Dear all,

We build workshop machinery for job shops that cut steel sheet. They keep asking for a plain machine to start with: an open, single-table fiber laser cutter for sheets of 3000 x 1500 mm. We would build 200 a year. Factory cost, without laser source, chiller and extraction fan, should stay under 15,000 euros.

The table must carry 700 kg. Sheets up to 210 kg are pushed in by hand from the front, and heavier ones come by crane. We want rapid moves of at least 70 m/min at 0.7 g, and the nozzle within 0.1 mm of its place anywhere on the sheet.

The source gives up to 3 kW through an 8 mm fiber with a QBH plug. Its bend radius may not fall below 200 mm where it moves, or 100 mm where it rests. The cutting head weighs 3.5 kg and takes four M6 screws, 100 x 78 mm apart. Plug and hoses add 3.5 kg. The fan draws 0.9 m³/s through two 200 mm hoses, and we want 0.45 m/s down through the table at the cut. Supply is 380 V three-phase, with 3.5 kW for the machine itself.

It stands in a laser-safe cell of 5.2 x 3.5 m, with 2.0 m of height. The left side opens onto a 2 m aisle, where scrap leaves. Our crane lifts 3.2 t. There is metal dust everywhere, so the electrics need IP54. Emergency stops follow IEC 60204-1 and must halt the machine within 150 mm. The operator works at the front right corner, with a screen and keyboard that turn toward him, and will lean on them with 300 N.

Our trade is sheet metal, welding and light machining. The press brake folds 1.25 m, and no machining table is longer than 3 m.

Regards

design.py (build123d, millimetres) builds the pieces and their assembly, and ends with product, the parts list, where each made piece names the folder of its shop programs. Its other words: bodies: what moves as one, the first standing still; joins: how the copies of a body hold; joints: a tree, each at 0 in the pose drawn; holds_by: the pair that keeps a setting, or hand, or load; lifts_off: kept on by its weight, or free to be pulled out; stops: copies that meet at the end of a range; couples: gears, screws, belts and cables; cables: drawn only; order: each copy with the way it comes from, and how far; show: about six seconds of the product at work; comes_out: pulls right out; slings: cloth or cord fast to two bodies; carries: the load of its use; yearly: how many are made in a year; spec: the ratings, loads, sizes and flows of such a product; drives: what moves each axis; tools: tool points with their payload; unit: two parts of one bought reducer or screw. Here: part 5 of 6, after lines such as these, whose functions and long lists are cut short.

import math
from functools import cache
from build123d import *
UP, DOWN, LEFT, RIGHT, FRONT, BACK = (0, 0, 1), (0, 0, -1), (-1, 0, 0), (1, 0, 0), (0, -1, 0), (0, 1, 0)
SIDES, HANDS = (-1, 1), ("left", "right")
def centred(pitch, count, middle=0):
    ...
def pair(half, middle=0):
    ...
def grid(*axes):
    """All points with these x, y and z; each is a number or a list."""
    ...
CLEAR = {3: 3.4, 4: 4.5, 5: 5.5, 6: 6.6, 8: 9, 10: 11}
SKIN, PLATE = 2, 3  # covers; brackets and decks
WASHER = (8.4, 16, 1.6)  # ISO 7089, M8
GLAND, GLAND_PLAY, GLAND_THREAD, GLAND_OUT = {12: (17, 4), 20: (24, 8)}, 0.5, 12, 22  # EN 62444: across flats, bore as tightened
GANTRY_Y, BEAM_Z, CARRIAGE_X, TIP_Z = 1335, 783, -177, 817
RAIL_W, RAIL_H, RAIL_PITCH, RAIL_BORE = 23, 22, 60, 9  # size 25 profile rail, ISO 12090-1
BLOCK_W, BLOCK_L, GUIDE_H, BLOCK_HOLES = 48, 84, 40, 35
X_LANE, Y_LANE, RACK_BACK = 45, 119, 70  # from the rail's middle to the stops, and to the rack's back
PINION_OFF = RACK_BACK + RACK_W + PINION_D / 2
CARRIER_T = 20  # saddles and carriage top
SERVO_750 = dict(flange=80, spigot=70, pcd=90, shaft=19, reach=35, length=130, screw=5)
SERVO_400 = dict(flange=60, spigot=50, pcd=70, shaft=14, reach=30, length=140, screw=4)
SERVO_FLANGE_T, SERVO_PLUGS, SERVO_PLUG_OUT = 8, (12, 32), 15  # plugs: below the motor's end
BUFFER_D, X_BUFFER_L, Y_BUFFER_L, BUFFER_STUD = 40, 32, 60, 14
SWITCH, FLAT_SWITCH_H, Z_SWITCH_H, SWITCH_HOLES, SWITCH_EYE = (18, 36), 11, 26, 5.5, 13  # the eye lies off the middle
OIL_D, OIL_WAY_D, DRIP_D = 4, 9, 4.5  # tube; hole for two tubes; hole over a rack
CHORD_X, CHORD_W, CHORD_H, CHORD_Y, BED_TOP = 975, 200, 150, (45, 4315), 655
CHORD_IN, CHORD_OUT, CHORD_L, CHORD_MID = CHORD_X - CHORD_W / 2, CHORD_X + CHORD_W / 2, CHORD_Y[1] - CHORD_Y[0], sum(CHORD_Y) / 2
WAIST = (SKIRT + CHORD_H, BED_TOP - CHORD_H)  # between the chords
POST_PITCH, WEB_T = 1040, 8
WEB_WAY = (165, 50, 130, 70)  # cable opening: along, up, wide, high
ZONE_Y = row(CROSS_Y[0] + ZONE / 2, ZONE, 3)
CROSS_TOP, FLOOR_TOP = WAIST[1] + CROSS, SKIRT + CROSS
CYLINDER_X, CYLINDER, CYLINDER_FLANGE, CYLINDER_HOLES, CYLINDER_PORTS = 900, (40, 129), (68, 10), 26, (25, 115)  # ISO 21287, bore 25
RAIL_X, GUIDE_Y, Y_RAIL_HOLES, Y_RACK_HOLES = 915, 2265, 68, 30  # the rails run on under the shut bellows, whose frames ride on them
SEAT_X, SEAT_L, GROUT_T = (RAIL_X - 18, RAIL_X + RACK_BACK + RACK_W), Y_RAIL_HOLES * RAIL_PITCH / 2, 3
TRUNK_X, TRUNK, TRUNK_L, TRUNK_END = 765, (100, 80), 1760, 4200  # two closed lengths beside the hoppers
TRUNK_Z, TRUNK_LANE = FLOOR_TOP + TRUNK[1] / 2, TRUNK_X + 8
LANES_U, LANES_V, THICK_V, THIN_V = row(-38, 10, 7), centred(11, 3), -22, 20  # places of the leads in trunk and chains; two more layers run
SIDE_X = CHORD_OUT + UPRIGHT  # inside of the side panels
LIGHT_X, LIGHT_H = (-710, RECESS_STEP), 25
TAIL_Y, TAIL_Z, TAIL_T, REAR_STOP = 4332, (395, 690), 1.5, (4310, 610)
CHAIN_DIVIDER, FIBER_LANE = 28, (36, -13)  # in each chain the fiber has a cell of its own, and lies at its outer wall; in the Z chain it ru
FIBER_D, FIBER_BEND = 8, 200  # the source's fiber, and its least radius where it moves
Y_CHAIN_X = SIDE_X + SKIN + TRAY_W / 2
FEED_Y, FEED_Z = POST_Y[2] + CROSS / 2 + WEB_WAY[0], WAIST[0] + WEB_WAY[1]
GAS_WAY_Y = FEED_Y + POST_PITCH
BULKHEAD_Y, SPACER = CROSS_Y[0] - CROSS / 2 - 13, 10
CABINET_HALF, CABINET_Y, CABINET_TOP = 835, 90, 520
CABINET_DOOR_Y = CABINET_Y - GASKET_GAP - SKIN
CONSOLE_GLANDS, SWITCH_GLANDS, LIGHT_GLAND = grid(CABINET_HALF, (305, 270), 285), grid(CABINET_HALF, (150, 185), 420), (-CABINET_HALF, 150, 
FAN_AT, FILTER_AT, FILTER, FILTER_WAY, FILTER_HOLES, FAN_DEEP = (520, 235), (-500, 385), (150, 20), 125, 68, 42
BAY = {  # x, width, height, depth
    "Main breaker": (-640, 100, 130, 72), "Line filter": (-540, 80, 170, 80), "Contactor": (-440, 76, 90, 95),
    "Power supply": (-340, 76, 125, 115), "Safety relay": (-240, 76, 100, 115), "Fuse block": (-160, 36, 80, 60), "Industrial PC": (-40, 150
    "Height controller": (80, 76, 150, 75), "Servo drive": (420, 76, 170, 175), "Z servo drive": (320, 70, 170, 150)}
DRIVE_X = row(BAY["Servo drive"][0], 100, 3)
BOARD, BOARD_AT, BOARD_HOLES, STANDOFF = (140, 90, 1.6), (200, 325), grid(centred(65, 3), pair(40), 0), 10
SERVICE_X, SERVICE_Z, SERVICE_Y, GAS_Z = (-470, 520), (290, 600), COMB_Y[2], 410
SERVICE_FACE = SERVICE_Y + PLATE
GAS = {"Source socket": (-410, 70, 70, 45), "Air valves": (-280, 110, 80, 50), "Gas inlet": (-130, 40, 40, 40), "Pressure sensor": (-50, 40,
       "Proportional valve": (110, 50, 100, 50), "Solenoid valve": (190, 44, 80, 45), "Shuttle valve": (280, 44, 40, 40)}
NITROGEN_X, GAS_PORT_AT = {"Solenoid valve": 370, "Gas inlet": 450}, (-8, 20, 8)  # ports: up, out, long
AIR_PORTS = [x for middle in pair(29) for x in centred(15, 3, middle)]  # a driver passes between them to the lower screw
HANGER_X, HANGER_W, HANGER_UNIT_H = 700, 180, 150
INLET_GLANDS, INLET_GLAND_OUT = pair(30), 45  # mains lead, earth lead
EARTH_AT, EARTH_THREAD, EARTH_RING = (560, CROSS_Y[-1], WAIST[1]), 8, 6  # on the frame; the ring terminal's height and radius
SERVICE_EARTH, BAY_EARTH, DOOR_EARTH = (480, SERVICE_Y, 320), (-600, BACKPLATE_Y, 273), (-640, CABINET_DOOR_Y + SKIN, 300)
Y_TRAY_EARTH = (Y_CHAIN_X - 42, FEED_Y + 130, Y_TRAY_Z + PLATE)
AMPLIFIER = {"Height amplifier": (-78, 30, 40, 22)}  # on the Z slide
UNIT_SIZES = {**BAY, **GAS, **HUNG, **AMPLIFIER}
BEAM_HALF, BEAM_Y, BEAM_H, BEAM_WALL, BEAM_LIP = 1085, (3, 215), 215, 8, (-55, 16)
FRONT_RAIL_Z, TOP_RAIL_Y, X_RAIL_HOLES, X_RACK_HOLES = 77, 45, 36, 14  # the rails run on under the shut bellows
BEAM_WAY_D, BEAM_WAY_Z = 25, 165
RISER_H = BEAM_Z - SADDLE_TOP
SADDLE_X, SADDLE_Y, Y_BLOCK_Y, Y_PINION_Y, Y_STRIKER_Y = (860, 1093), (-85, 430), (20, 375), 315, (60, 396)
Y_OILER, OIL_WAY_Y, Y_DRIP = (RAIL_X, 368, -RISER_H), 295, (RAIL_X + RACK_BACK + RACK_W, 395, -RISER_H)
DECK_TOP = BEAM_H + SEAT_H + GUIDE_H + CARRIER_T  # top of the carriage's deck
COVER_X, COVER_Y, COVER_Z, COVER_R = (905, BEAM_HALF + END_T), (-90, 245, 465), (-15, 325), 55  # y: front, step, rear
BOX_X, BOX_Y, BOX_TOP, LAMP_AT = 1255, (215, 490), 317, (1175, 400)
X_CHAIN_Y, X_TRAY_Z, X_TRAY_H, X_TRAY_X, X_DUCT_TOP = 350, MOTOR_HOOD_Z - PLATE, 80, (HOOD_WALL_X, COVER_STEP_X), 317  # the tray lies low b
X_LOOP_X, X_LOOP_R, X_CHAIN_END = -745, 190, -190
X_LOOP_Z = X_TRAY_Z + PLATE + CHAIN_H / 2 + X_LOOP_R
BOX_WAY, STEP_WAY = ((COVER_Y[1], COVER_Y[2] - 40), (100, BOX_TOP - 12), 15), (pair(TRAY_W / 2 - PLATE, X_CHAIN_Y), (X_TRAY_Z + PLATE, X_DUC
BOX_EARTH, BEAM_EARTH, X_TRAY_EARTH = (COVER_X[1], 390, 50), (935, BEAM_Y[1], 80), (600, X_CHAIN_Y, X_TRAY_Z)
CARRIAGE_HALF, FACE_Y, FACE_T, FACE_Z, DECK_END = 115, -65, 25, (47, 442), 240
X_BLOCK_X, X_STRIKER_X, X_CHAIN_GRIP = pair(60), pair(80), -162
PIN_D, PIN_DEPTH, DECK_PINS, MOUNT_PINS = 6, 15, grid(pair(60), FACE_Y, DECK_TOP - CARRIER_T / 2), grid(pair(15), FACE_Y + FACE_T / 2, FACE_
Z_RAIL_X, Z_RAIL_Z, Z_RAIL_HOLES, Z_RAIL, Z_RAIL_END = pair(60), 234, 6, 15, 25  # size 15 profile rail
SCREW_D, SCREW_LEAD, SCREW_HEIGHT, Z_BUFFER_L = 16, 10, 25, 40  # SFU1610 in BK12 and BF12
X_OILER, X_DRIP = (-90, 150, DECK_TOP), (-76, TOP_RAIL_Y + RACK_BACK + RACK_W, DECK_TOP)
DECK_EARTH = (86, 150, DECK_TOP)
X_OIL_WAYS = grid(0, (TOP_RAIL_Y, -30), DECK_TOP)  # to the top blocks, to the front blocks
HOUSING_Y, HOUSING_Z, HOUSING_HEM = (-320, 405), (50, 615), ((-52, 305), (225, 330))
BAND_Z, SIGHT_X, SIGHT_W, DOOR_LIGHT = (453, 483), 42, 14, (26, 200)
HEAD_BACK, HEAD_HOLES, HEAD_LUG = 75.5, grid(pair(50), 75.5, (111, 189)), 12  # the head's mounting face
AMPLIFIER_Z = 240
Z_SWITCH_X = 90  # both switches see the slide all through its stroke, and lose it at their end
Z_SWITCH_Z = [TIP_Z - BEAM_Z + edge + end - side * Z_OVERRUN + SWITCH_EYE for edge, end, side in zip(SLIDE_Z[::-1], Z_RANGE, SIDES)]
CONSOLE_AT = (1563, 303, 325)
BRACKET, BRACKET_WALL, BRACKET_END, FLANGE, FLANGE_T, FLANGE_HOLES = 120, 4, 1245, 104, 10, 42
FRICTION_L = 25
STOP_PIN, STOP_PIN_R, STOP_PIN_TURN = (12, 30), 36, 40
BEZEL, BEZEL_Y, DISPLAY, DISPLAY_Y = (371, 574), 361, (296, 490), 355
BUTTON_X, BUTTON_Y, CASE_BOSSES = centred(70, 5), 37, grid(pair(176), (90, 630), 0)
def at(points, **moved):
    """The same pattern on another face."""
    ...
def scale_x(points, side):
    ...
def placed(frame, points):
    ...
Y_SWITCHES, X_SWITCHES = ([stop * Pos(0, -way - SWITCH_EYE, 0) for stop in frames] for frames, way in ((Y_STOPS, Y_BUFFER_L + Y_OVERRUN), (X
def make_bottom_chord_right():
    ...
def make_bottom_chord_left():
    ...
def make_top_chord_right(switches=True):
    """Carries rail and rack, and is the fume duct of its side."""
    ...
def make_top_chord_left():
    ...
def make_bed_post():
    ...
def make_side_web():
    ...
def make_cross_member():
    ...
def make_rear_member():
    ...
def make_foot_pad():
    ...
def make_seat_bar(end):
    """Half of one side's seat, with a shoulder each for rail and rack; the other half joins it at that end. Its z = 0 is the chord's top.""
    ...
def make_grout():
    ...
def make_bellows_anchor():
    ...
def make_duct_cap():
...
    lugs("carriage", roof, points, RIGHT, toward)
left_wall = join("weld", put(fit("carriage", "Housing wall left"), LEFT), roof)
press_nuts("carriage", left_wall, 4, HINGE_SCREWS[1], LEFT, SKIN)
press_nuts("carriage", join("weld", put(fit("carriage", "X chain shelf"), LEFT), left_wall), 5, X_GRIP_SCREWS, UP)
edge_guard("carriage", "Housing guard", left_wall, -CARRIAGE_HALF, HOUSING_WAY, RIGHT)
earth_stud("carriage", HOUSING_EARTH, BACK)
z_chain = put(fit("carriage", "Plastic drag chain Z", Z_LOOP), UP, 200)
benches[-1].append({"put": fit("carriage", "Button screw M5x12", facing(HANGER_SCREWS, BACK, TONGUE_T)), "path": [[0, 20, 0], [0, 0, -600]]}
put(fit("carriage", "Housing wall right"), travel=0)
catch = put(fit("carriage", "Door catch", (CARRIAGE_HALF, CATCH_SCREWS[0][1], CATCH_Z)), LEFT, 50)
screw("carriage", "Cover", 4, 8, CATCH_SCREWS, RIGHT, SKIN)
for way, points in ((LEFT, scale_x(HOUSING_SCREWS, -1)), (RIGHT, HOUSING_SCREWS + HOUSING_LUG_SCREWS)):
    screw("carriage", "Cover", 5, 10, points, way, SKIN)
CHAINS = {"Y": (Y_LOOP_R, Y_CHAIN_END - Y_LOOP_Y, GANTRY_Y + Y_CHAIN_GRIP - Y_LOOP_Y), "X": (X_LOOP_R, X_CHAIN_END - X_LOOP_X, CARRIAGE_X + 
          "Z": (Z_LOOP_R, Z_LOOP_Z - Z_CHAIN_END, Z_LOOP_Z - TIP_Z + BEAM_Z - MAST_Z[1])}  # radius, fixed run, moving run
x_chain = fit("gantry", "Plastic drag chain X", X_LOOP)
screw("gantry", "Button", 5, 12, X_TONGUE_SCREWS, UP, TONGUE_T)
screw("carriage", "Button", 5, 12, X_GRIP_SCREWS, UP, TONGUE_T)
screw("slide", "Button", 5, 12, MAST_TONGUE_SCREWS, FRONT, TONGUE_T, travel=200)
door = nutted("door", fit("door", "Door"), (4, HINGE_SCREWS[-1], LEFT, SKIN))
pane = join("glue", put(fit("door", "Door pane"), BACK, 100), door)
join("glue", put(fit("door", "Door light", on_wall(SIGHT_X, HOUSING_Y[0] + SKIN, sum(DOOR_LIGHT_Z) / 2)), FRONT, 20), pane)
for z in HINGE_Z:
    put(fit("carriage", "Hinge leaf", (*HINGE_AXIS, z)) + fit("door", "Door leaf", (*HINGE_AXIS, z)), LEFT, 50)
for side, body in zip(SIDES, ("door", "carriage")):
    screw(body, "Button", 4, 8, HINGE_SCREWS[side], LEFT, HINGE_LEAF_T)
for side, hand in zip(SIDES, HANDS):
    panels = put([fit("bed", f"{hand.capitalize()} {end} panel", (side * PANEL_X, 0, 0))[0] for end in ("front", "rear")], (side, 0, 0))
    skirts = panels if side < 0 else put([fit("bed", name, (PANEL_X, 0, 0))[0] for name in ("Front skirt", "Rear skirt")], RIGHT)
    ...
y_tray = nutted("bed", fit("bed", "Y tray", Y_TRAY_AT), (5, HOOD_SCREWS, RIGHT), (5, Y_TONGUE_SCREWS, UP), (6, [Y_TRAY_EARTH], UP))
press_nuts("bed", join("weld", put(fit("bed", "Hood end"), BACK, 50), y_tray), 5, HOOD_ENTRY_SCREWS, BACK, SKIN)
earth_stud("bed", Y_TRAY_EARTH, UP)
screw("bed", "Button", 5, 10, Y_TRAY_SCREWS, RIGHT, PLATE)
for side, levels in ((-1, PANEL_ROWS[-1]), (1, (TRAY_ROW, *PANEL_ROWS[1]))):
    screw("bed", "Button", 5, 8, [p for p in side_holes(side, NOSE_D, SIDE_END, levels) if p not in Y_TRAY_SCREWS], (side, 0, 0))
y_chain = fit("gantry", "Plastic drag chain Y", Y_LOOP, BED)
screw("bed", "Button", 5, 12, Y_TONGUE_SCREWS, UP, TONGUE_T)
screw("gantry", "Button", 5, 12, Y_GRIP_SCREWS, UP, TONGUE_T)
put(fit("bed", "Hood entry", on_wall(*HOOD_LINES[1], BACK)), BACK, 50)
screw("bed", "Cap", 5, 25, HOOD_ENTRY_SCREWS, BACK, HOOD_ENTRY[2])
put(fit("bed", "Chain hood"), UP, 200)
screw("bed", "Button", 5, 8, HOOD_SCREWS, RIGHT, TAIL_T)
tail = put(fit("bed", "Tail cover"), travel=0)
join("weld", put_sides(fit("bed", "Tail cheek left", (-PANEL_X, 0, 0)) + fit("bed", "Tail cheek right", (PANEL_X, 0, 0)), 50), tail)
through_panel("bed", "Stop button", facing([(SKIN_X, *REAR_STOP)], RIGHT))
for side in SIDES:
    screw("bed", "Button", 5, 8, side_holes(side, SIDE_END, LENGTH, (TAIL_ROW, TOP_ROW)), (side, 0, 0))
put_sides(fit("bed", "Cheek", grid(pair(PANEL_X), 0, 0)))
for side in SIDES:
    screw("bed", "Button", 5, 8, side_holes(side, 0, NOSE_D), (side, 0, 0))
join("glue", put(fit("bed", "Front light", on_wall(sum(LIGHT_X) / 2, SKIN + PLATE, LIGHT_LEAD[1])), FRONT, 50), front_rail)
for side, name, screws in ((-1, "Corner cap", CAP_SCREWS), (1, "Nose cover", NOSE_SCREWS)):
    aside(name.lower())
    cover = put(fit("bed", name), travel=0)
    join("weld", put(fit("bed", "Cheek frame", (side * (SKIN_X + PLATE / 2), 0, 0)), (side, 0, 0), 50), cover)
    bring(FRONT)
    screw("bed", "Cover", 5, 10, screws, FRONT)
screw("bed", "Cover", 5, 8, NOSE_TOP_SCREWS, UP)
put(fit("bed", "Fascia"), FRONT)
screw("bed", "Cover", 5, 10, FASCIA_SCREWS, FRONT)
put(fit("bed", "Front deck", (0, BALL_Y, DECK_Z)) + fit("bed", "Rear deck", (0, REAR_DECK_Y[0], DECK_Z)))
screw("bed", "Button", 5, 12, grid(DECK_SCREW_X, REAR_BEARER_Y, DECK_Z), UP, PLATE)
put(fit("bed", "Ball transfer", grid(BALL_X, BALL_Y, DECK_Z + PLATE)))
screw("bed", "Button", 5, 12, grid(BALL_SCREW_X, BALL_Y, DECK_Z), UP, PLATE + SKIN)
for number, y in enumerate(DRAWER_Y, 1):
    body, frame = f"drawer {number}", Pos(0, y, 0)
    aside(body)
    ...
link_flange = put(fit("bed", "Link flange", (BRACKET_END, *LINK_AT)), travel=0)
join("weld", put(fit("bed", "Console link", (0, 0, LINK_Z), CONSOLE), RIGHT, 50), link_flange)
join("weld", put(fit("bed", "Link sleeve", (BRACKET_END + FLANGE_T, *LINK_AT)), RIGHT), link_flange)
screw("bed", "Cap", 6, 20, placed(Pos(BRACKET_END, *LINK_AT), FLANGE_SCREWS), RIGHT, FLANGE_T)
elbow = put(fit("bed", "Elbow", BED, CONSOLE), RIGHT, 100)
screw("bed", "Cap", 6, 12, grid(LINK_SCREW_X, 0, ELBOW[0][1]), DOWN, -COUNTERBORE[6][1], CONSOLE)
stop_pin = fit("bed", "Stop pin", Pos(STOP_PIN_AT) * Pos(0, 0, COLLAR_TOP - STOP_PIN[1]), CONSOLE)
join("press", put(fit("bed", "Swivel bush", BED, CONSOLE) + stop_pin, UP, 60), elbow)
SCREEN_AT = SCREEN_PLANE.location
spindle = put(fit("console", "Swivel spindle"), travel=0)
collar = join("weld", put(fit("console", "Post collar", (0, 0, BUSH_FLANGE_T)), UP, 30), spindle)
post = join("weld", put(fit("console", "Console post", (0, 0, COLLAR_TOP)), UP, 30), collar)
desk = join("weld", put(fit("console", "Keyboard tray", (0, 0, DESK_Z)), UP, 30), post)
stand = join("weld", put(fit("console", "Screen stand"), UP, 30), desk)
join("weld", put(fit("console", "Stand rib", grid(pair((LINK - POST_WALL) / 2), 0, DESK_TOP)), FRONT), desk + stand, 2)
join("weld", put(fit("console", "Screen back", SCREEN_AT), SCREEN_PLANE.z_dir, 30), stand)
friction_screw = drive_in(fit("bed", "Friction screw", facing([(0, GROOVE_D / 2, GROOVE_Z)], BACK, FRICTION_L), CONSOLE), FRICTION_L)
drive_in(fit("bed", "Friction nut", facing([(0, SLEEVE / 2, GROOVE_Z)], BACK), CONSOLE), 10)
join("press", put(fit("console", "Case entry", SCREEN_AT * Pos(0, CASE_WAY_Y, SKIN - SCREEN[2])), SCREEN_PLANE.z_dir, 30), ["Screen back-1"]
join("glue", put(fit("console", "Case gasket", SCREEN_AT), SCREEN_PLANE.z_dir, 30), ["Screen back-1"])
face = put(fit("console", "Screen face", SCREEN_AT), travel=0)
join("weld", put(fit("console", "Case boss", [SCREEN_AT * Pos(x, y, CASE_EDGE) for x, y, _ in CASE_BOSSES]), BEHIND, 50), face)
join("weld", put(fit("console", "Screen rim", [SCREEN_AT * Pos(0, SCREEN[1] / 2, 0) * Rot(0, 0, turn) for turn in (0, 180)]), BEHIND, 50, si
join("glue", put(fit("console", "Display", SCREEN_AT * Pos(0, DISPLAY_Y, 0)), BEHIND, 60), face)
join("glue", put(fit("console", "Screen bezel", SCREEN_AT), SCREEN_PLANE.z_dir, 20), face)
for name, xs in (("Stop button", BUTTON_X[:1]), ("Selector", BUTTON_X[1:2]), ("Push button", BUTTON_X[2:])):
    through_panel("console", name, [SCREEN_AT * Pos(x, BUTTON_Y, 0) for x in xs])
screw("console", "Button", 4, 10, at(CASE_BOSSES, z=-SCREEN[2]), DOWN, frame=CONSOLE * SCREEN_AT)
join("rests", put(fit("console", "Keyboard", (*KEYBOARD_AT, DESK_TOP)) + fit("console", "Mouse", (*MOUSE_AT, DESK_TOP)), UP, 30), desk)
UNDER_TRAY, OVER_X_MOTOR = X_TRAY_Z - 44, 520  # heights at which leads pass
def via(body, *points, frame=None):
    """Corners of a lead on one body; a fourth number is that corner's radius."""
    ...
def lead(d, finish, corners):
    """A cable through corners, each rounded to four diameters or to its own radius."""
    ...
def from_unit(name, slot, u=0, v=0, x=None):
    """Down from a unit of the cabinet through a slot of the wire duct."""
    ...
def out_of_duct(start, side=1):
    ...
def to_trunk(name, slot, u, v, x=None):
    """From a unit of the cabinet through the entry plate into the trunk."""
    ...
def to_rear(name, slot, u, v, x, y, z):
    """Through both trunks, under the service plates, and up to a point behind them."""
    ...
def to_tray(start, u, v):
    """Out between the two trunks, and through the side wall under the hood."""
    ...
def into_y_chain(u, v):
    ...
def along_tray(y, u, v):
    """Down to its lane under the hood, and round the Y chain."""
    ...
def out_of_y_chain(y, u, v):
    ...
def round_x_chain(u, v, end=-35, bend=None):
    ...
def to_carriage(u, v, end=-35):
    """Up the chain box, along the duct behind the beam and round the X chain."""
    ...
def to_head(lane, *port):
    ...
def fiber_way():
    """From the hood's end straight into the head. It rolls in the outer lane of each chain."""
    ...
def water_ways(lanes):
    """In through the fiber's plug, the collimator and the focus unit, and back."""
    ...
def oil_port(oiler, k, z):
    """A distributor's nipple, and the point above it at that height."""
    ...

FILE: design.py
def oil_ways(u, v):
    """From the pump to the right saddle's distributor, on to the other two, and from them to every guide and rack. The ball nut is greased."""
    x, y, z = gas_port("Oil pump", 1)
    inside, lane_z = TRUNK_END + 60, TRUNK_Z + v
    pump = via("bed", (x, y, z), *grid(x + 45, y, (z, lane_z)), (x + 45, inside, lane_z), (TRUNK_LANE + u, inside, lane_z))
    left_oiler, way_x, way_z = both([Y_OILER])[0], RAIL_X + PINION_OFF - 6.5, BEAM_WAY_Z + 7.5
    through_beam = [p for side in SIDES for p in grid(-side * way_x, (BEAM_Y[1] + 18, TOP_RAIL_Y + X_LANE)[::-side], way_z)]
    feed = oil_port(Y_OILER, 5, 125)
    ways = [to_tray(pump, u, v) + into_y_chain(u, v) + via("gantry", out_of_y_chain(feed[0][1], u, v), (Y_CHAIN_X + u, *feed[1][1:]), *feed[::-1]),
            via("gantry", *oil_port(Y_OILER, 3, way_z), (way_x - 60, BEAM_Y[1] + 40, way_z), *through_beam, *grid(left_oiler[0], BEAM_Y[1] + 18, (way_z, UNDER_TRAY)), *oil_port(left_oiler, 4, UNDER_TRAY)[::-1]),
            via("gantry", *oil_port(Y_OILER, 7, UNDER_TRAY), (Y_OILER[0] - 40, X_CHAIN_Y + u, X_LOOP_Z - X_LOOP_R + v)) + round_x_chain(u, v, X_OILER[0])
            + via("carriage", *oil_port(X_OILER, 7, 430)[::-1])]
    nipple = -RISER_H - CARRIER_T - 9
    for side in SIDES:
        drops = [[*grid(RAIL_X + 2 * end, OIL_WAY_Y, (10, nipple)), (RAIL_X + 2 * end, y - end * BLOCK_L / 2, nipple)] for end, y in zip(SIDES, Y_BLOCK_Y)]
        drops.append(grid(*Y_DRIP[:2], (10, -RISER_H - CARRIER_T)))
        ways += [via("gantry", *scale_x(oil_port(Y_OILER, k, 10) + drop, side)) for k, drop in zip((0, 1, 6), drops)]
    levels = (DECK_TOP - CARRIER_T - 3 * OIL_D, FRONT_RAIL_Z)
    drops = [[(2 * side, y, DECK_TOP + 55), (2 * side, y, z, 3 * OIL_D), (x - side * BLOCK_L / 2, y, z)] for (_, y, _), z in zip(X_OIL_WAYS, levels) for side, x in zip(SIDES, X_BLOCK_X)]
    over, rail_end = FACE_Z[1] + 12, Z_RAIL_Z + RAIL_PITCH * (Z_RAIL_HOLES - 1) / 2 + Z_RAIL_END
    drops += [[(x, FACE_Y + 2 * FACE_T, over), *grid(x, FACE_Y - Z_RAIL / 2, (over, rail_end))] for x in Z_RAIL_X]
    drops.append(grid(*X_DRIP[:2], (DECK_TOP + 55, DECK_TOP - CARRIER_T)))
    ways_x = [oil_port(X_OILER, k, drop[0][2]) + [(X_OILER[0], drop[0][1], drop[0][2])] * (k < len(drops) - 1) + drop for k, drop in enumerate(drops)]
    return ways + [via("carriage", *way) for way in ways_x]


def ring(stud, way, toward):
    """The edge of a stud's ring terminal, and a point beyond it."""
    middle = Vector(stud) + Vector(way) * EARTH_RING
    return [tuple(middle + Vector(toward) * reach) for reach in (EARTH_RING, EARTH_RING + 25)]


def earth_ways(u, v):
    """Inlet to frame and service plate; backplate to door and Y tray; and on through the chains to chain box, beam, X tray, carriage and Z housing."""
    gland = (HANGER_X - INLET_GLANDS[1], SERVICE_FACE + INLET_GLAND_OUT, GAS_Z - HANGER_UNIT_H / 2 - GLAND_OUT)
    under, door, lane_z = SERVICE_Z[0] - 14, ring(DOOR_EARTH, BACK, DOWN), X_LOOP_Z - X_LOOP_R + v
    frame, tray, box, beam, x_tray = ring(EARTH_AT, DOWN, RIGHT), ring(Y_TRAY_EARTH, UP, FRONT), ring(BOX_EARTH, LEFT, UP), ring(BEAM_EARTH, BACK, RIGHT), ring(X_TRAY_EARTH, DOWN, FRONT)
    deck, housing = ring(DECK_EARTH, UP, BACK), ring(HOUSING_EARTH, BACK, DOWN)
    return [via("bed", gland, *grid(gland[0], (gland[1], EARTH_AT[1]), under), (gland[0], *frame[1][1:]), frame[0]),
            via("bed", *ring(EARTH_AT, DOWN, LEFT), (SERVICE_EARTH[0], EARTH_AT[1], 440), *ring(SERVICE_EARTH, FRONT, UP)[::-1]),
            via("bed", *ring(BAY_EARTH, FRONT, LEFT), (BAY_EARTH[0] - 25, 210, BAY_EARTH[2]), (BAY_EARTH[0] + 250, 180, 160), (door[1][0], 120, 200), *door[::-1]),
            to_tray(to_trunk("earth", 0, u, v), u, v) + via("bed", *tray[::-1]),
            via("bed", *ring(Y_TRAY_EARTH, UP, RIGHT)) + along_tray(FEED_Y, u, v)
            + via("gantry", out_of_y_chain(BOX_EARTH[1], u, v), *grid((Y_CHAIN_X + u, box[0][0]), BOX_EARTH[1], 125), box[0]),
            via("gantry", *ring(BOX_EARTH, LEFT, FRONT), (box[0][0], BEAM_Y[1] + 25, BEAM_EARTH[2]), *beam[::-1]),
            via("gantry", *ring(BEAM_EARTH, BACK, LEFT), (860, BEAM_Y[1] + 15, BEAM_EARTH[2]), (X_TRAY_EARTH[0], BEAM_Y[1] + 15, BEAM_EARTH[2]), (X_TRAY_EARTH[0], 270, UNDER_TRAY), *x_tray[::-1]),
            via("gantry", *ring(BOX_EARTH, LEFT, BACK), (box[0][0] - 20, BOX_EARTH[1] + 31, lane_z), (COVER_X[0], X_CHAIN_Y + u, lane_z)) + round_x_chain(u, v, DECK_EARTH[0])
            + via("carriage", (deck[0][0], 240, 400), (deck[0][0], 215, deck[0][2] + 25), *deck[::-1]),
            via("carriage", *ring(DECK_EARTH, UP, FRONT), (DECK_EARTH[0], 90, 360), (housing[1][0], housing[1][1], 480), housing[0])]


def plug(frame, servo_size, k):
    """The tip of a servo's encoder (0) or power (1) plug, with a point in front of it."""
    y, z = servo_size["flange"] / 2 + SERVO_PLUG_OUT, servo_size["length"] - SERVO_PLUGS[k]
    return placed(frame, [(0, y + 40, z), (0, y, z)])


def into_beam(u, v, dx, dz):
    x, y, z = RAIL_X + PINION_OFF + dx, COVER_Y[1] + 12, BEAM_WAY_Z + dz
    return via("gantry", out_of_y_chain(290, u, v), (Y_CHAIN_X + u, y, z), (x, y, z), (x, TOP_RAIL_Y + X_LANE, z))


def gas_port(name, side, x=None):
    x0, w = UNIT_SIZES[name][:2]
    return ((x0 if x is None else x) + side * (w / 2 + GAS_PORT_AT[2]), SERVICE_FACE + GAS_PORT_AT[1], GAS_Z + GAS_PORT_AT[0])


def gas_way(u, v):
    """The cutting gas keeps out of trunk and hoppers: it runs on top of the right bottom chord, and out under the hood."""
    x, _, h, depth = GAS["Shuttle valve"]
    z, out, inside, lane = GAS_Z + h / 4, SERVICE_FACE + depth + 10, TRUNK_END - 50, CHORD_X - 45
    return (via("bed", (x, out, z), *grid(x, out + 35, (z, SERVICE_Z[0] - 12)), (x, inside + 70, SERVICE_Z[0] - 12), (x + 150, inside, FEED_Z), (lane, inside, FEED_Z),
                (lane, GAS_WAY_Y, FEED_Z), (Y_CHAIN_X + u, GAS_WAY_Y, FEED_Z))
            + along_tray(GAS_WAY_Y - 300, u, v) + to_carriage(u, v) + to_head(-12, (-12, -38, 490), (*GAS_PORT[:2], 380), GAS_PORT))


def air_ways():
    """Each valve port has a Y fitting: one tube to the zone's left cylinder and one to its right, along the bottom chords."""
    x0, _, h, depth = GAS["Air valves"]
    ways, low = [], FLOOR_TOP + 6
    for k, (y, up) in enumerate((y, up) for y in ZONE_Y for up in CYLINDER_PORTS):
        port, lane, across, z = (x0 + AIR_PORTS[k], SERVICE_FACE + depth - 12, GAS_Z - h / 2 - GAS_PORT_AT[2]), TRUNK_X + TRUNK[0] / 2 + 7 + 7 * k, TRUNK_END + 20 + 7 * k, WAIST[0] + up
        for side in SIDES:
            ways.append(via("bed", port, (*port[:2], low), (port[0], across, low), *scale_x([(lane, across, low), *grid(lane, y, (low, z)), (CYLINDER_X - CYLINDER[0] / 2 - 8, y, z)], side)))
    return ways

def wiring():
    power, encoder, signal, water, gas, fiber = "orange rubber", "black rubber", "grey rubber", "blue plastic", "black plastic", "yellow plastic"
    places = [(u, v) for v in LANES_V for u in LANES_U]
    oil_lane, earth_lane, gas_lane, *water_lanes = (places.pop(k) for k in (0, 0, -1, 4, 3))  # oil and oxygen lie in opposite corners
    lanes, leads = iter(places), []

    def fed(d, finish, name, slot, rest, x=None):
        u, v = next(lanes)
        leads.append(lead(d, finish, to_tray(to_trunk(name, slot, u, v, x), u, v) + into_y_chain(u, v) + rest(u, v)))

    motors = [place_of(UNITS[unit]["motor"][0]) for unit in DRIVES]
    for k, finish in enumerate((encoder, power)):
        right, left, across = (plug(motor, SERVO_750, k) for motor in motors)
        lift, dz = plug(CARRIAGE * Z_MOTOR_AT, SERVO_400, k), 5 - 10 * k
        fed(7, finish, "Servo drive", 1 - 2 * k, lambda u, v: via("gantry", out_of_y_chain(Y_PINION_Y, u, v), (Y_CHAIN_X + u, Y_PINION_Y, right[1][2] - BEAM_Z)) + via("gantry", right[1], frame=BED), DRIVE_X[2])
        fed(7, finish, "Servo drive", 1 - 2 * k, lambda u, v: into_beam(u, v, 0, dz) + via("gantry", *grid(-RAIL_X - PINION_OFF, (TOP_RAIL_Y + X_LANE, BEAM_Y[1] + 12), BEAM_WAY_Z + dz))
            + via("gantry", (left[1][0], left[1][1] - 20, left[1][2]), left[1], frame=BED), DRIVE_X[1])
        fed(7, finish, "Servo drive", 1 - 2 * k, lambda u, v: to_carriage(u, v, 0) + via("carriage", *across, frame=BED), DRIVE_X[0])
        fed(7, finish, "Z servo drive", 1 - 2 * k, lambda u, v: to_carriage(u, v) + via("carriage", (-85, 200, 560)) + via("carriage", *lift, frame=BED))
    for side, switch, (x, y, z) in zip(SIDES, X_SWITCHES, SWITCH_WAYS):
        end = placed(switch, [(0, -SWITCH[1] / 2, FLAT_SWITCH_H / 2)])[0]
        fed(3, signal, "board", side, lambda u, v: into_beam(u, v, 8 * side, 0) + via("gantry", (x, y, BEAM_WAY_Z), (x, y, end[2]), end))
    edge, lane_y = CARRIAGE_HALF - 5, FACE_Y - Z_SWITCH_H / 2
    for side, z in zip(SIDES, Z_SWITCH_Z):
        end = z + SWITCH[1] / 2
        fed(3, signal, "board", 2 * side, lambda u, v: to_carriage(u, v) + via("carriage", (edge, 260, 546), (edge, lane_y, 546), (edge, lane_y, end + 55), *grid(Z_SWITCH_X, lane_y, (end + 25, end))))
    fed(6, signal, "Industrial PC", 3, lambda u, v: to_carriage(u, v) + to_head(36, (56, 10, 470), (56, 10, 420), (*SIGNAL_PORT[:2], 360), SIGNAL_PORT))
    x, _, h, depth = AMPLIFIER["Height amplifier"]
    y = HEAD_BACK - depth + 6
    fed(5, encoder, "Height controller", 1, lambda u, v: to_carriage(u, v) + to_head(-36, (x, 0, 470), (x, y, 380), (x, y, AMPLIFIER_Z + h / 2)))
    leads.append(lead(3, encoder, via("slide", *grid(x, y, (AMPLIFIER_Z - h / 2, AMPLIFIER_Z - h)), (*HEIGHT_PORT[:2], HEIGHT_PORT[2] + 40), HEIGHT_PORT)))
    fed(4, signal, "board", 3, lambda u, v: via("gantry", out_of_y_chain(LAMP_AT[1], u, v), (*LAMP_AT, 200), (*LAMP_AT, BOX_TOP - 36)))
    fed(3, signal, "Fuse block", 0, lambda u, v: to_carriage(u, v) + via("carriage", (-100, 200, 560), (-100, -230, 560), (-100, -270, 480))
        + via("door", (-60, -290, DOOR_LEAD[1]), *grid(DOOR_LEAD[0], (-290, HOUSING_Y[0] + SKIN), DOOR_LEAD[1])))

    # Cooling water and fiber come in at the hood's end; cutting gas, air and oil from the service panels
    leads += [lead(FIBER_D, fiber, fiber_way()), lead(8, gas, gas_way(*gas_lane))]
    for d, finish, ways in ((8, water, water_ways(water_lanes)), (OIL_D, "white plastic", oil_ways(*oil_lane)), (6, water, air_ways()), (6, "green-yellow plastic", earth_ways(*earth_lane))):
        leads += [lead(d, finish, way) for way in ways]
    line = sorted((x, name) for name, x in GAS_UNITS if name not in ("Source socket", "Air valves"))
    leads += [lead(8, gas, via("bed", gas_port(a, 1, xa), gas_port(b, -1, xb))) for (xa, a), (xb, b) in zip(line, line[1:])]

    # Mains, source control and what else lies at the rear
    def underside(name, x=None):
        x0, _, h, _ = UNIT_SIZES[name]
        return x0 if x is None else x, SERVICE_FACE + 24, GAS_Z - h / 2

    source_x = pair(15, GAS["Source socket"][0])
    inlet = (HANGER_X - INLET_GLANDS[0], SERVICE_FACE + INLET_GLAND_OUT, GAS_Z - HANGER_UNIT_H / 2 - GLAND_OUT)
    ends = [(7, "Industrial PC", underside("Source socket", source_x[0])), (7, "Safety relay", underside("Source socket", source_x[1])), (11, "Main breaker", inlet), (6, "board", underside("Air valves"))]
    leads += [lead(d, "black rubber", to_rear(name, -1, u, THICK_V, *end)) for u, (d, name, end) in zip(LANES_U[::2], ends)]
    wired = [("Oil pump", None), *(unit for unit in GAS_UNITS if unit[0] in ("Pressure sensor", "Proportional valve", "Solenoid valve"))]
    leads += [lead(4, signal, to_rear("board", k - 3, u, THIN_V, *underside(*unit))) for k, (u, unit) in enumerate(zip(LANES_U, wired))]
    leads.append(lead(6, signal, to_rear("Safety relay", 0, LANES_U[len(wired)], THIN_V, *underside("Source socket"))))  # the cell's door switches and start box
    behind, u = CHORD_Y[1] + 35, LANES_U[-1]
    leads.append(lead(5, signal, to_trunk("Safety relay", 1, u, THIN_V)
                      + via("bed", (TRUNK_LANE + u, behind, TRUNK_Z + THIN_V), (SIDE_X - 22, behind, 330), *grid(SIDE_X - 22, REAR_STOP[0], (480, REAR_STOP[1] - 10)))))

    # Within the cabinet
    links = [(11, "Main breaker", 0, "Line filter", -1), (11, "Line filter", 1, "Contactor", 0), (9, "Line filter", 0, "Power supply", -1), (4, "Safety relay", -1, "Contactor", -1),
             (7, "Power supply", 1, "Fuse block", 0), (4, "Fuse block", 0, "Safety relay", 0), (4, "Fuse block", 0, "Industrial PC", -3), (4, "Fuse block", 0, "Height controller", -1),
             (4, "Fuse block", 0, "Z servo drive", 0), (4, "Safety relay", 0, "board", -3), (4, "Industrial PC", 2, "board", 0), (5, "Industrial PC", 1, "Height controller", 0),
             (5, "Industrial PC", 0, "Z servo drive", 0), (11, "Contactor", 1, "Z servo drive", 0), (4, "Safety relay", 0, "Z servo drive", 0), (4, "Safety relay", 1, "Z servo drive", 1)]
    for k, (d, a, slot_a, b, slot_b) in enumerate(links):
        u, v = centred(14, 5)[k % 5], -18 + 5 * (k % 2)
        leads.append(lead(d, "black rubber", from_unit(a, slot_a, u, v) + from_unit(b, slot_b, u, v)[::-1]))
    leads.append(lead(6, "green-yellow plastic", from_unit("Line filter", 1, 20, -13) + from_unit("earth", 0, 20, -13)[::-1]))
    for x0, x1 in zip([BAY["Z servo drive"][0], *DRIVE_X], DRIVE_X):
        for d, finish, u in ((11, "black rubber", -24), (5, signal, 24), (4, signal, 8), (4, signal, -8)):  # mains, motion bus, safe torque off, quick stop
            leads.append(lead(d, finish, from_unit("Servo drive", 0, u, -18, x0) + from_unit("Servo drive", 0, u, -18, x1)[::-1]))
    fan_x, fan_y, fan_z = FAN_AT[0] + FILTER_WAY / 2, CABINET_DOOR_Y + FAN_DEEP - 10, FAN_AT[1]
    leads.append(lead(3, signal, out_of_duct(from_unit("Fuse block", 0)) + via("bed", (fan_x + 150, 200, 160), (fan_x + 50, fan_y, fan_z), (fan_x, fan_y, fan_z))))

    def through_gland(name, slot, gland):
        x, y, z = gland
        side = math.copysign(1, x)
        return out_of_duct(from_unit(name, slot), side) + via("bed", (x - side * 45, y, z), (x + side * (GLAND_OUT + 10), y, z))

    lane_x = SEAT_X[1] + 3.5
    for k, (switch, gland) in enumerate(zip(Y_SWITCHES, SWITCH_GLANDS)):
        z, x, y = BED_TOP + 9 - 4 * k, CABINET_HALF + GLAND_OUT + 10, gland[1]  # the rear switch's lead lies low, since the pinion passes over it
        end, ahead = at(placed(switch, grid(0, (-SWITCH[1] / 2, -SWITCH[1] / 2 - 25), 0)), z=z)
        leads.append(lead(3, signal, through_gland("board", 1 + k, gland) + via("bed", (x, y, z), (lane_x, y, z), (lane_x, ahead[1], z), ahead, end)))
    x, y = -CABINET_HALF - GLAND_OUT - 10, LIGHT_GLAND[1]
    leads.append(lead(3, signal, through_gland("Fuse block", 0, LIGHT_GLAND) + via("bed", (x, y, LIGHT_LEAD[1]), *grid(LIGHT_LEAD[0], (y, SKIN + PLATE), LIGHT_LEAD[1]))))

    # Through bracket, link, elbow and post to the console
    def to_console(name, slot, gland, dy, *inside):
        y, z = CONSOLE_AT[1] + dy, LINK_AT[1] + 5
        return (through_gland(name, slot, gland) + via("bed", (CHORD_X - 40, y, gland[2]), (CHORD_X + 40, y, gland[2]), (CHORD_OUT + 60, y, z + 8), (BRACKET_END - 50, y, z), (CONSOLE_AT[0], y, z), (CONSOLE_AT[0], y, CONSOLE_AT[2] - 50))
                + via("console", (0, dy, 0), (0, dy, DESK_TOP + 20)) + via("console", (dy, CASE_WAY_Y, -80), (dy, CASE_WAY_Y, -22), *inside, frame=CONSOLE * SCREEN_AT))

    leads.append(lead(7, "black rubber", to_console("Industrial PC", -2, CONSOLE_GLANDS[0], 5, (5, DISPLAY_Y - DISPLAY[1] / 2 + 60, -22))))
    leads.append(lead(7, signal, to_console("Safety relay", 1, CONSOLE_GLANDS[1], -5, (BUTTON_X[0], CASE_WAY_Y, -22), (BUTTON_X[0], BUTTON_Y + 10, -22))))
    for x0, x1 in zip(BUTTON_X, BUTTON_X[1:]):
        leads.append(lead(4, signal, via("console", (x0 + 10, BUTTON_Y, -26), (x1 - 10, BUTTON_Y, -26), frame=CONSOLE * SCREEN_AT)))
    return leads

if __name__ == "__main__":
    assembly = Compound(children=[
        *[place * make_y_bellows(FRONT_BELLOWS_L) for place in AT["Pleated bellows front"]],  # Pleated bellows front
        *[place * make_y_bellows(REAR_BELLOWS_L) for place in AT["Pleated bellows rear"]],  # Pleated bellows rear
        *[place * make_x_bellows(LEFT_BELLOWS_L) for place in AT["Pleated bellows left"]],  # Pleated bellows left
        *[place * make_x_bellows(RIGHT_BELLOWS_L) for place in AT["Pleated bellows right"]],  # Pleated bellows right
        *[place * make_z_bellows() for place in AT["Pleated bellows Z"]],  # Pleated bellows Z
        *[place * make_drag_chain(*CHAINS["Y"], divider=-CHAIN_DIVIDER) for place in AT["Plastic drag chain Y"]],  # Plastic drag chain Y
        *[place * make_drag_chain(*CHAINS["X"], divider=CHAIN_DIVIDER) for place in AT["Plastic drag chain X"]],  # Plastic drag chain X
        *[place * make_drag_chain(*CHAINS["Z"], first_tongue=1) for place in AT["Plastic drag chain Z"]],  # Plastic drag chain Z
        *[place * make_bottom_chord_left() for place in AT["Bottom chord left"]],  # Bottom chord left
        *[place * make_bottom_chord_right() for place in AT["Bottom chord right"]],  # Bottom chord right
        *[place * make_top_chord_left() for place in AT["Top chord left"]],  # Top chord left
        *[place * make_top_chord_right() for place in AT["Top chord right"]],  # Top chord right
        *[place * make_bed_post() for place in AT["Bed post"]],  # Bed post
        *[place * make_side_web() for place in AT["Side web"]],  # Side web
        *[place * make_cross_member() for place in AT["Cross member"]],  # Cross member
        *[place * make_rear_member() for place in AT["Rear member"]],  # Rear member
        *[place * make_foot_pad() for place in AT["Foot pad"]],  # Foot pad
        *[place * make_seat_bar(1) for place in AT["Seat bar A"]],  # Seat bar A
        *[place * make_seat_bar(-1) for place in AT["Seat bar B"]],  # Seat bar B
        *[place * make_grout() for place in AT["Grout"]],  # Grout
        *[place * make_bellows_anchor() for place in AT["Bellows anchor"]],  # Bellows anchor
        *[place * make_duct_cap() for place in AT["Duct cap"]],  # Duct cap
        *[place * make_exhaust_spigot() for place in AT["Exhaust spigot"]],  # Exhaust spigot
        *[place * make_front_carrier() for place in AT["Front carrier"]],  # Front carrier
        *[place * make_rear_carrier() for place in AT["Rear carrier"]],  # Rear carrier
        *[place * make_spark_shield() for place in AT["Spark shield"]],  # Spark shield
        *[place * make_front_bearer() for place in AT["Front bearer"]],  # Front bearer
        *[place * make_rear_bearer() for place in AT["Rear bearer"]],  # Rear bearer
        *[place * make_hopper_wall() for place in AT["Hopper wall"]],  # Hopper wall
        *[place * make_hopper_plate() for place in AT["Hopper plate"]],  # Hopper plate
        *[place * make_hopper_slope() for place in AT["Hopper slope"]],  # Hopper slope
        *[place * make_zone_gate() for place in AT["Zone gate"]],  # Zone gate
        *[place * make_drawer_guide() for place in AT["Drawer guide"]],  # Drawer guide
        *[place * make_drawer_stop() for place in AT["Drawer stop"]],  # Drawer stop
        *[place * make_cable_trunk() for place in AT["Cable trunk"]],  # Cable trunk
        *[place * make_upright() for place in AT["Upright"]],  # Upright
        *[place * make_front_rail() for place in AT["Front rail"]],  # Front rail
        *[place * make_nose_rail() for place in AT["Nose rail"]],  # Nose rail
        *[place * make_left_rib() for place in AT["Left rib"]],  # Left rib
        *[place * make_right_rib() for place in AT["Right rib"]],  # Right rib
        *[place * make_bulkhead() for place in AT["Bulkhead"]],  # Bulkhead
        *[place * make_bay_floor() for place in AT["Bay floor"]],  # Bay floor
        *[place * make_cabinet_shell() for place in AT["Cabinet shell"]],  # Cabinet shell
        *[place * make_cabinet_roof() for place in AT["Cabinet roof"]],  # Cabinet roof
        *[place * make_cabinet_door() for place in AT["Cabinet door"]],  # Cabinet door
        *[place * make_rear_sill() for place in AT["Rear sill"]],  # Rear sill
        *[place * make_console_bracket() for place in AT["Console bracket"]],  # Console bracket
        *[place * make_bracket_plate() for place in AT["Bracket plate"]],  # Bracket plate
        *[place * make_slat() for place in AT["Slat"]],  # Slat
        *[place * make_front_deck() for place in AT["Front deck"]],  # Front deck
        *[place * make_rear_deck() for place in AT["Rear deck"]],  # Rear deck
        *[place * make_scrap_drawer() for place in AT["Scrap drawer"]],  # Scrap drawer
        *[place * make_drawer_side() for place in AT["Drawer side"]],  # Drawer side
        *[place * make_backplate() for place in AT["Backplate"]],  # Backplate
        *[place * make_service_plate() for place in AT["Service plate"]],  # Service plate
        *[place * make_hanger_plate() for place in AT["Hanger plate"]],  # Hanger plate
        *[place * make_interface_board() for place in AT["Interface board"]],  # Interface board
        *[place * make_corner_cap() for place in AT["Corner cap"]],  # Corner cap
        *[place * make_nose_cover() for place in AT["Nose cover"]],  # Nose cover
        *[place * make_fascia() for place in AT["Fascia"]],  # Fascia
        *[place * make_cheek_frame() for place in AT["Cheek frame"]],  # Cheek frame
        *[place * make_cheek() for place in AT["Cheek"]],  # Cheek
        *[place * make_left_front_panel() for place in AT["Left front panel"]],  # Left front panel
        *[place * make_left_rear_panel() for place in AT["Left rear panel"]],  # Left rear panel
        *[place * make_right_front_panel() for place in AT["Right front panel"]],  # Right front panel
        *[place * make_right_rear_panel() for place in AT["Right rear panel"]],  # Right rear panel
        *[place * make_front_skirt() for place in AT["Front skirt"]],  # Front skirt
        *[place * make_rear_skirt() for place in AT["Rear skirt"]],  # Rear skirt
        *[place * make_trim("Front trim") for place in AT["Front trim"]],  # Front trim
        *[place * make_trim("Top trim") for place in AT["Top trim"]],  # Top trim
        *[place * make_trim("Bottom trim") for place in AT["Bottom trim"]],  # Bottom trim
        *[place * make_tail_cover() for place in AT["Tail cover"]],  # Tail cover
        *[place * make_tail_cheek_left() for place in AT["Tail cheek left"]],  # Tail cheek left
        *[place * make_tail_cheek_right() for place in AT["Tail cheek right"]],  # Tail cheek right
        *[place * make_y_tray() for place in AT["Y tray"]],  # Y tray
        *[place * make_chain_hood() for place in AT["Chain hood"]],  # Chain hood
        *[place * make_hood_end() for place in AT["Hood end"]],  # Hood end
        *[place * make_beam() for place in AT["Beam"]],  # Beam
        *[place * make_saddle_left() for place in AT["Saddle left"]],  # Saddle left
        *[place * make_saddle_right() for place in AT["Saddle right"]],  # Saddle right
        *[place * make_riser() for place in AT["Riser"]],  # Riser
        *[place * make_beam_end_left() for place in AT["Beam end left"]],  # Beam end left
        *[place * make_beam_end_right() for place in AT["Beam end right"]],  # Beam end right
        *[place * make_motor_plate() for place in AT["Motor plate"]],  # Motor plate
        *[place * make_jack_block() for place in AT["Jack block"]],  # Jack block
        *[place * make_striker() for place in AT["Striker"]],  # Striker
        *[place * make_stop_block() for place in AT["Stop block"]],  # Stop block
        *[place * make_apron() for place in AT["Apron"]],  # Apron
        *[place * make_end_cover_right() for place in AT["End cover right"]],  # End cover right
        *[place * make_cover_step() for place in AT["Cover step"]],  # Cover step
        *[place * make_end_cover_left() for place in AT["End cover left"]],  # End cover left
        *[place * make_motor_hood() for place in AT["Motor hood"]],  # Motor hood
        *[place * make_motor_hood_wall() for place in AT["Motor hood wall"]],  # Motor hood wall
        *[place * make_cover_plate_right() for place in AT["Cover plate right"]],  # Cover plate right
        *[place * make_cover_plate_left() for place in AT["Cover plate left"]],  # Cover plate left
        *[place * make_chain_box() for place in AT["Chain box"]],  # Chain box
        *[place * make_box_lid() for place in AT["Box lid"]],  # Box lid
        *[place * make_y_chain_shelf() for place in AT["Y chain shelf"]],  # Y chain shelf
        *[place * make_tray_arm() for place in AT["Tray arm"]],  # Tray arm
        *[place * make_x_tray() for place in AT["X tray"]],  # X tray
        *[place * make_duct_lid() for place in AT["Duct lid"]],  # Duct lid
        *[place * make_carriage_face() for place in AT["Carriage face"]],  # Carriage face
        *[place * make_carriage_deck() for place in AT["Carriage deck"]],  # Carriage deck
        *[place * make_z_motor_mount() for place in AT["Z motor mount"]],  # Z motor mount

        *[place * make_z_slide() for place in AT["Z slide"]],  # Z slide
        *[place * make_z_pan() for place in AT["Z pan"]],  # Z pan
        *[place * make_chain_mast() for place in AT["Chain mast"]],  # Chain mast
        *[place * make_housing_wall_right() for place in AT["Housing wall right"]],  # Housing wall right
        *[place * make_housing_wall_left() for place in AT["Housing wall left"]],  # Housing wall left
        *[place * make_housing_roof() for place in AT["Housing roof"]],  # Housing roof
        *[place * make_x_chain_shelf() for place in AT["X chain shelf"]],  # X chain shelf
        *[place * make_chain_hanger() for place in AT["Chain hanger"]],  # Chain hanger
        *[place * make_fiber_rest() for place in AT["Fiber rest"]],  # Fiber rest
        *[place * make_door() for place in AT["Door"]],  # Door
        *[place * make_door_pane() for place in AT["Door pane"]],  # Door pane
        *[place * make_link_flange() for place in AT["Link flange"]],  # Link flange
        *[place * make_link_sleeve() for place in AT["Link sleeve"]],  # Link sleeve
        *[place * make_console_link() for place in AT["Console link"]],  # Console link
        *[place * make_elbow() for place in AT["Elbow"]],  # Elbow
        *[place * make_swivel_bush() for place in AT["Swivel bush"]],  # Swivel bush
        *[place * make_swivel_spindle() for place in AT["Swivel spindle"]],  # Swivel spindle
        *[place * make_post_collar() for place in AT["Post collar"]],  # Post collar
        *[place * make_console_post() for place in AT["Console post"]],  # Console post
        *[place * make_keyboard_tray() for place in AT["Keyboard tray"]],  # Keyboard tray
        *[place * make_screen_stand() for place in AT["Screen stand"]],  # Screen stand
        *[place * make_screen_back() for place in AT["Screen back"]],  # Screen back
        *[place * make_screen_face() for place in AT["Screen face"]],  # Screen face
        *[place * make_screen_rim() for place in AT["Screen rim"]],  # Screen rim
        *[place * make_case_boss() for place in AT["Case boss"]],  # Case boss
        *[place * make_screen_bezel() for place in AT["Screen bezel"]],  # Screen bezel
        *[place * make_rail(Y_RAIL_HOLES) for place in AT["Y rail"]],  # Y rail
        *[place * make_rail(X_RAIL_HOLES) for place in AT["X rail"]],  # X rail
        *[place * make_rack(Y_RACK_HOLES) for place in AT["Y rack"]],  # Y rack
        *[place * make_rack(X_RACK_HOLES) for place in AT["X rack"]],  # X rack
        *[place * make_guide_block() for place in AT["Guide block"]],  # Guide block
        *[place * make_z_rail() for place in AT["Z rail"]],  # Z rail
        *[place * make_z_block() for place in AT["Z block"]],  # Z block
        *[place * make_pinion() for place in AT["Pinion"]],  # Pinion
        *[place * make_reducer() for place in AT["Reducer"]],  # Reducer
        *[place * make_reducer_output() for place in AT["Reducer output"]],  # Reducer output
        *[place * make_reducer_input() for place in AT["Reducer input"]],  # Reducer input
        *[place * make_servo() for place in AT["Servo"]],  # Servo
        *[place * make_servo_rotor() for place in AT["Servo rotor"]],  # Servo rotor
        *[place * make_z_servo() for place in AT["Z servo"]],  # Z servo
        *[place * make_ball_screw() for place in AT["Ball screw"]],  # Ball screw
        *[place * make_ball_nut() for place in AT["Ball nut"]],  # Ball nut
        *[place * make_nut_housing() for place in AT["Nut housing"]],  # Nut housing
        *[place * make_fixed_support() for place in AT["Fixed support"]],  # Fixed support
        *[place * make_fixed_bearing() for place in AT["Fixed bearing"]],  # Fixed bearing
        *[place * make_free_support() for place in AT["Free support"]],  # Free support
        *[place * make_coupling() for place in AT["Coupling"]],  # Coupling
        *[place * make_cutting_head() for place in AT["Cutting head"]],  # Cutting head
        *[place * make_focus_lens() for place in AT["Focus lens"]],  # Focus lens
        *[place * make_buffer(X_BUFFER_L) for place in AT["X buffer"]],  # X buffer
        *[place * make_buffer(Y_BUFFER_L) for place in AT["Y buffer"]],  # Y buffer
        *[place * make_limit_switch(FLAT_SWITCH_H) for place in AT["Limit switch"]],  # Limit switch
        *[place * make_limit_switch(Z_SWITCH_H) for place in AT["Z limit switch"]],  # Z limit switch
        *[place * make_gate_cylinder() for place in AT["Gate cylinder"]],  # Gate cylinder
        *[place * make_gate_piston() for place in AT["Gate piston"]],  # Gate piston
        *[place * make_wheel_axle() for place in AT["Wheel axle"]],  # Wheel axle
        *[place * make_drawer_wheel() for place in AT["Drawer wheel"]],  # Drawer wheel
        *[place * make_levelling_foot() for place in AT["Levelling foot"]],  # Levelling foot
        *[place * make_ball_transfer() for place in AT["Ball transfer"]],  # Ball transfer
        *[place * make_stop_button() for place in AT["Stop button"]],  # Stop button
        *[place * make_push_button() for place in AT["Push button"]],  # Push button
        *[place * make_selector() for place in AT["Selector"]],  # Selector
        *[place * make_signal_lamp() for place in AT["Signal lamp"]],  # Signal lamp
        *[place * make_display() for place in AT["Display"]],  # Display
        *[place * make_keyboard() for place in AT["Keyboard"]],  # Keyboard
        *[place * make_mouse() for place in AT["Mouse"]],  # Mouse
        *[place * make_wire_duct() for place in AT["Wire duct"]],  # Wire duct
        *[place * make_filter(fan=True) for place in AT["Fan"]],  # Fan
        *[place * make_filter(fan=False) for place in AT["Exit filter"]],  # Exit filter
        *[place * make_door_gasket() for place in AT["Door gasket"]],  # Door gasket
        *[place * make_case_gasket() for place in AT["Case gasket"]],  # Case gasket
        *[place * make_case_entry() for place in AT["Case entry"]],  # Case entry
        *[place * make_trunk_entry() for place in AT["Trunk entry"]],  # Trunk entry
        *[place * make_hood_entry() for place in AT["Hood entry"]],  # Hood entry
        *[place * make_edge_guard(*WEB_WAY[2:], 15, WEB_T) for place in AT["Web guard"]],  # Web guard
        *[place * make_edge_guard(*size_of(STEP_WAY), SKIN) for place in AT["Step guard"]],  # Step guard
        *[place * make_edge_guard(*size_of(BOX_WAY), SKIN) for place in AT["Box guard"]],  # Box guard
        *[place * make_edge_guard(*size_of(HOUSING_WAY), SKIN) for place in AT["Housing guard"]],  # Housing guard
        *[place * make_door_catch() for place in AT["Door catch"]],  # Door catch
        *[place * make_mains_inlet() for place in AT["Mains inlet"]],  # Mains inlet
        *[place * make_cable_bush() for place in AT["Cable bush"]],  # Cable bush
        *[place * make_oil_distributor() for place in AT["Oil distributor"]],  # Oil distributor
        *[place * make_drawer_pull() for place in AT["Drawer pull"]],  # Drawer pull
        *[place * make_cover_lug() for place in AT["Cover lug"]],  # Cover lug
        *[place * make_stand_rib() for place in AT["Stand rib"]],  # Stand rib
        *[place * make_z_rotor() for place in AT["Z servo rotor"]],  # Z servo rotor
        *[place * make_ring(SCREW_D + 1, 26, Z_BUFFER_L) for place in AT["Z buffer"]],  # Z buffer
        *[place * make_ring(CLEAR[6], 28, PLATE) for place in AT["Pinion washer"]],  # Pinion washer
        *[place * make_hinge_leaf(1) for place in AT["Hinge leaf"]],  # Hinge leaf
        *[place * make_hinge_leaf(-1) for place in AT["Door leaf"]],  # Door leaf
        *[place * make_light_bar(LIGHT_X[1] - LIGHT_X[0] - 2, LIGHT_H - 2, 5) for place in AT["Front light"]],  # Front light
        *[place * make_light_bar(*DOOR_LIGHT, PLATE) for place in AT["Door light"]],  # Door light
        *[place * make_servo_drive("Servo drive") for place in AT["Servo drive"]],  # Servo drive
        *[place * make_servo_drive("Z servo drive") for place in AT["Z servo drive"]],  # Z servo drive
        *[place * make_switchgear("Main breaker", 4) for place in AT["Main breaker"]],  # Main breaker
        *[place * make_switchgear("Contactor", 3) for place in AT["Contactor"]],  # Contactor
        *[place * make_switchgear("Safety relay", 3) for place in AT["Safety relay"]],  # Safety relay
        *[place * make_switchgear("Line filter", 4) for place in AT["Line filter"]],  # Line filter
        *[place * make_electronics("Power supply", 3) for place in AT["Power supply"]],  # Power supply
        *[place * make_electronics("Industrial PC", 7) for place in AT["Industrial PC"]],  # Industrial PC
        *[place * make_switchgear("Fuse block", 1) for place in AT["Fuse block"]],  # Fuse block
        *[place * make_electronics("Height controller", 3) for place in AT["Height controller"]],  # Height controller
        *[place * make_electronics("Height amplifier", 1) for place in AT["Height amplifier"]],  # Height amplifier
        *[place * make_oil_pump() for place in AT["Oil pump"]],  # Oil pump
        *[place * make_air_valves() for place in AT["Air valves"]],  # Air valves
        *[place * make_source_socket() for place in AT["Source socket"]],  # Source socket
        *[place * make_valve("Gas inlet", 14, 25) for place in AT["Gas inlet"]],  # Gas inlet
        *[place * make_valve("Pressure sensor", 18, 4) for place in AT["Pressure sensor"]],  # Pressure sensor
        *[place * make_valve("Regulator", 40, 22) for place in AT["Regulator"]],  # Regulator
        *[place * make_valve("Proportional valve", 30, 6) for place in AT["Proportional valve"]],  # Proportional valve
        *[place * make_valve("Solenoid valve", 30, 20) for place in AT["Solenoid valve"]],  # Solenoid valve
        *[place * make_valve("Shuttle valve", 14, 10) for place in AT["Shuttle valve"]],  # Shuttle valve
        *[place * make_gland(20) for place in AT["Cable gland"]],  # Cable gland
        *[place * make_gland(12) for place in AT["Small gland"]],  # Small gland

        *[place * make_nut(20, GLAND[20][0], 5) for place in AT["Gland nut"]],  # Gland nut
        *[place * make_nut(12, GLAND[12][0], 5) for place in AT["Small gland nut"]],  # Small gland nut
        *[place * make_nut(22, 27, 5) for place in AT["Operator nut"]],  # Operator nut
        *[place * make_nut(24, 36, 21.5) for place in AT["Foot nut"]],  # Foot nut
        *[place * make_nut(8, 13, 6.8) for place in AT["Gate nut"]],  # Gate nut
        *[place * make_nut(10, 16, 8.4) for place in AT["Axle nut"]],  # Axle nut
        *[place * make_ring(CLEAR[6], 14, SPACER) for place in AT["Backplate spacer"]],  # Backplate spacer
        *[place * make_ring(3, 4.2, STANDOFF) for place in AT["Standoff"]],  # Standoff
        *[place * make_dowel(8, 80) for place in AT["Dowel"]],  # Dowel
        *[place * make_dowel(PIN_D, FACE_T + PIN_DEPTH) for place in AT["Deck pin"]],  # Deck pin
        *[place * make_dowel(PIN_D, 2 * PIN_DEPTH) for place in AT["Locating pin"]],  # Locating pin
        *[place * make_dowel(*STOP_PIN) for place in AT["Stop pin"]],  # Stop pin
        *[place * make_earth_stud() for place in AT["Earth stud"]],  # Earth stud
        *[place * make_set_screw(8, FRICTION_L) for place in AT["Friction screw"]],  # Friction screw
        *[place * make_nut(8, 13, 4) for place in AT["Friction nut"]],  # Friction nut
        *[place * make_ring(*WASHER) for place in AT["Slot washer"]],  # Slot washer
        *[place * make_press_nut(4) for place in AT["Press nut M4"]],  # Press nut M4
        *[place * make_press_nut(5) for place in AT["Press nut M5"]],  # Press nut M5
        *[place * make_press_nut(6) for place in AT["Press nut M6"]],  # Press nut M6
        *[place * make_button_screw(4, 8) for place in AT["Button screw M4x8"]],  # Button screw M4x8
        *[place * make_button_screw(4, 10) for place in AT["Button screw M4x10"]],  # Button screw M4x10
        *[place * make_button_screw(5, 8) for place in AT["Button screw M5x8"]],  # Button screw M5x8
        *[place * make_button_screw(5, 10) for place in AT["Button screw M5x10"]],  # Button screw M5x10
        *[place * make_button_screw(5, 12) for place in AT["Button screw M5x12"]],  # Button screw M5x12
        *[place * make_cap_screw(3, 6) for place in AT["Cap screw M3x6"]],  # Cap screw M3x6
        *[place * make_cap_screw(3, 12) for place in AT["Cap screw M3x12"]],  # Cap screw M3x12
        *[place * make_cap_screw(3, 16) for place in AT["Cap screw M3x16"]],  # Cap screw M3x16
        *[place * make_cap_screw(3, 25) for place in AT["Cap screw M3x25"]],  # Cap screw M3x25
        *[place * make_cap_screw(4, 8) for place in AT["Cap screw M4x8"]],  # Cap screw M4x8
        *[place * make_cap_screw(4, 10) for place in AT["Cap screw M4x10"]],  # Cap screw M4x10
        *[place * make_cap_screw(4, 14) for place in AT["Cap screw M4x14"]],  # Cap screw M4x14
        *[place * make_cap_screw(4, 16) for place in AT["Cap screw M4x16"]],  # Cap screw M4x16
        *[place * make_cap_screw(4, 20) for place in AT["Cap screw M4x20"]],  # Cap screw M4x20
        *[place * make_cap_screw(4, 25) for place in AT["Cap screw M4x25"]],  # Cap screw M4x25
        *[place * make_cap_screw(5, 16) for place in AT["Cap screw M5x16"]],  # Cap screw M5x16
        *[place * make_cap_screw(5, 20) for place in AT["Cap screw M5x20"]],  # Cap screw M5x20
        *[place * make_cap_screw(5, 25) for place in AT["Cap screw M5x25"]],  # Cap screw M5x25
        *[place * make_cap_screw(6, 10) for place in AT["Cap screw M6x10"]],  # Cap screw M6x10
        *[place * make_cap_screw(6, 12) for place in AT["Cap screw M6x12"]],  # Cap screw M6x12
        *[place * make_cap_screw(6, 16) for place in AT["Cap screw M6x16"]],  # Cap screw M6x16
        *[place * make_cap_screw(6, 20) for place in AT["Cap screw M6x20"]],  # Cap screw M6x20
        *[place * make_cap_screw(6, 25) for place in AT["Cap screw M6x25"]],  # Cap screw M6x25
        *[place * make_cap_screw(6, 30) for place in AT["Cap screw M6x30"]],  # Cap screw M6x30
        *[place * make_cap_screw(6, 45) for place in AT["Cap screw M6x45"]],  # Cap screw M6x45
        *[place * make_cap_screw(8, 30) for place in AT["Cap screw M8x30"]],  # Cap screw M8x30
        *[place * make_cap_screw(8, 55) for place in AT["Cap screw M8x55"]],  # Cap screw M8x55
        *[place * make_cap_screw(8, 65) for place in AT["Cap screw M8x65"]],  # Cap screw M8x65
        *[place * make_cap_screw(8, 80) for place in AT["Cap screw M8x80"]],  # Cap screw M8x80
        *[place * make_cap_screw(10, 40) for place in AT["Cap screw M10x40"]],  # Cap screw M10x40
        *[place * make_button_screw(4, 8) for place in AT["Cover screw M4x8"]],  # Cover screw M4x8
        *[place * make_button_screw(5, 8) for place in AT["Cover screw M5x8"]],  # Cover screw M5x8
        *[place * make_button_screw(5, 10) for place in AT["Cover screw M5x10"]],  # Cover screw M5x10
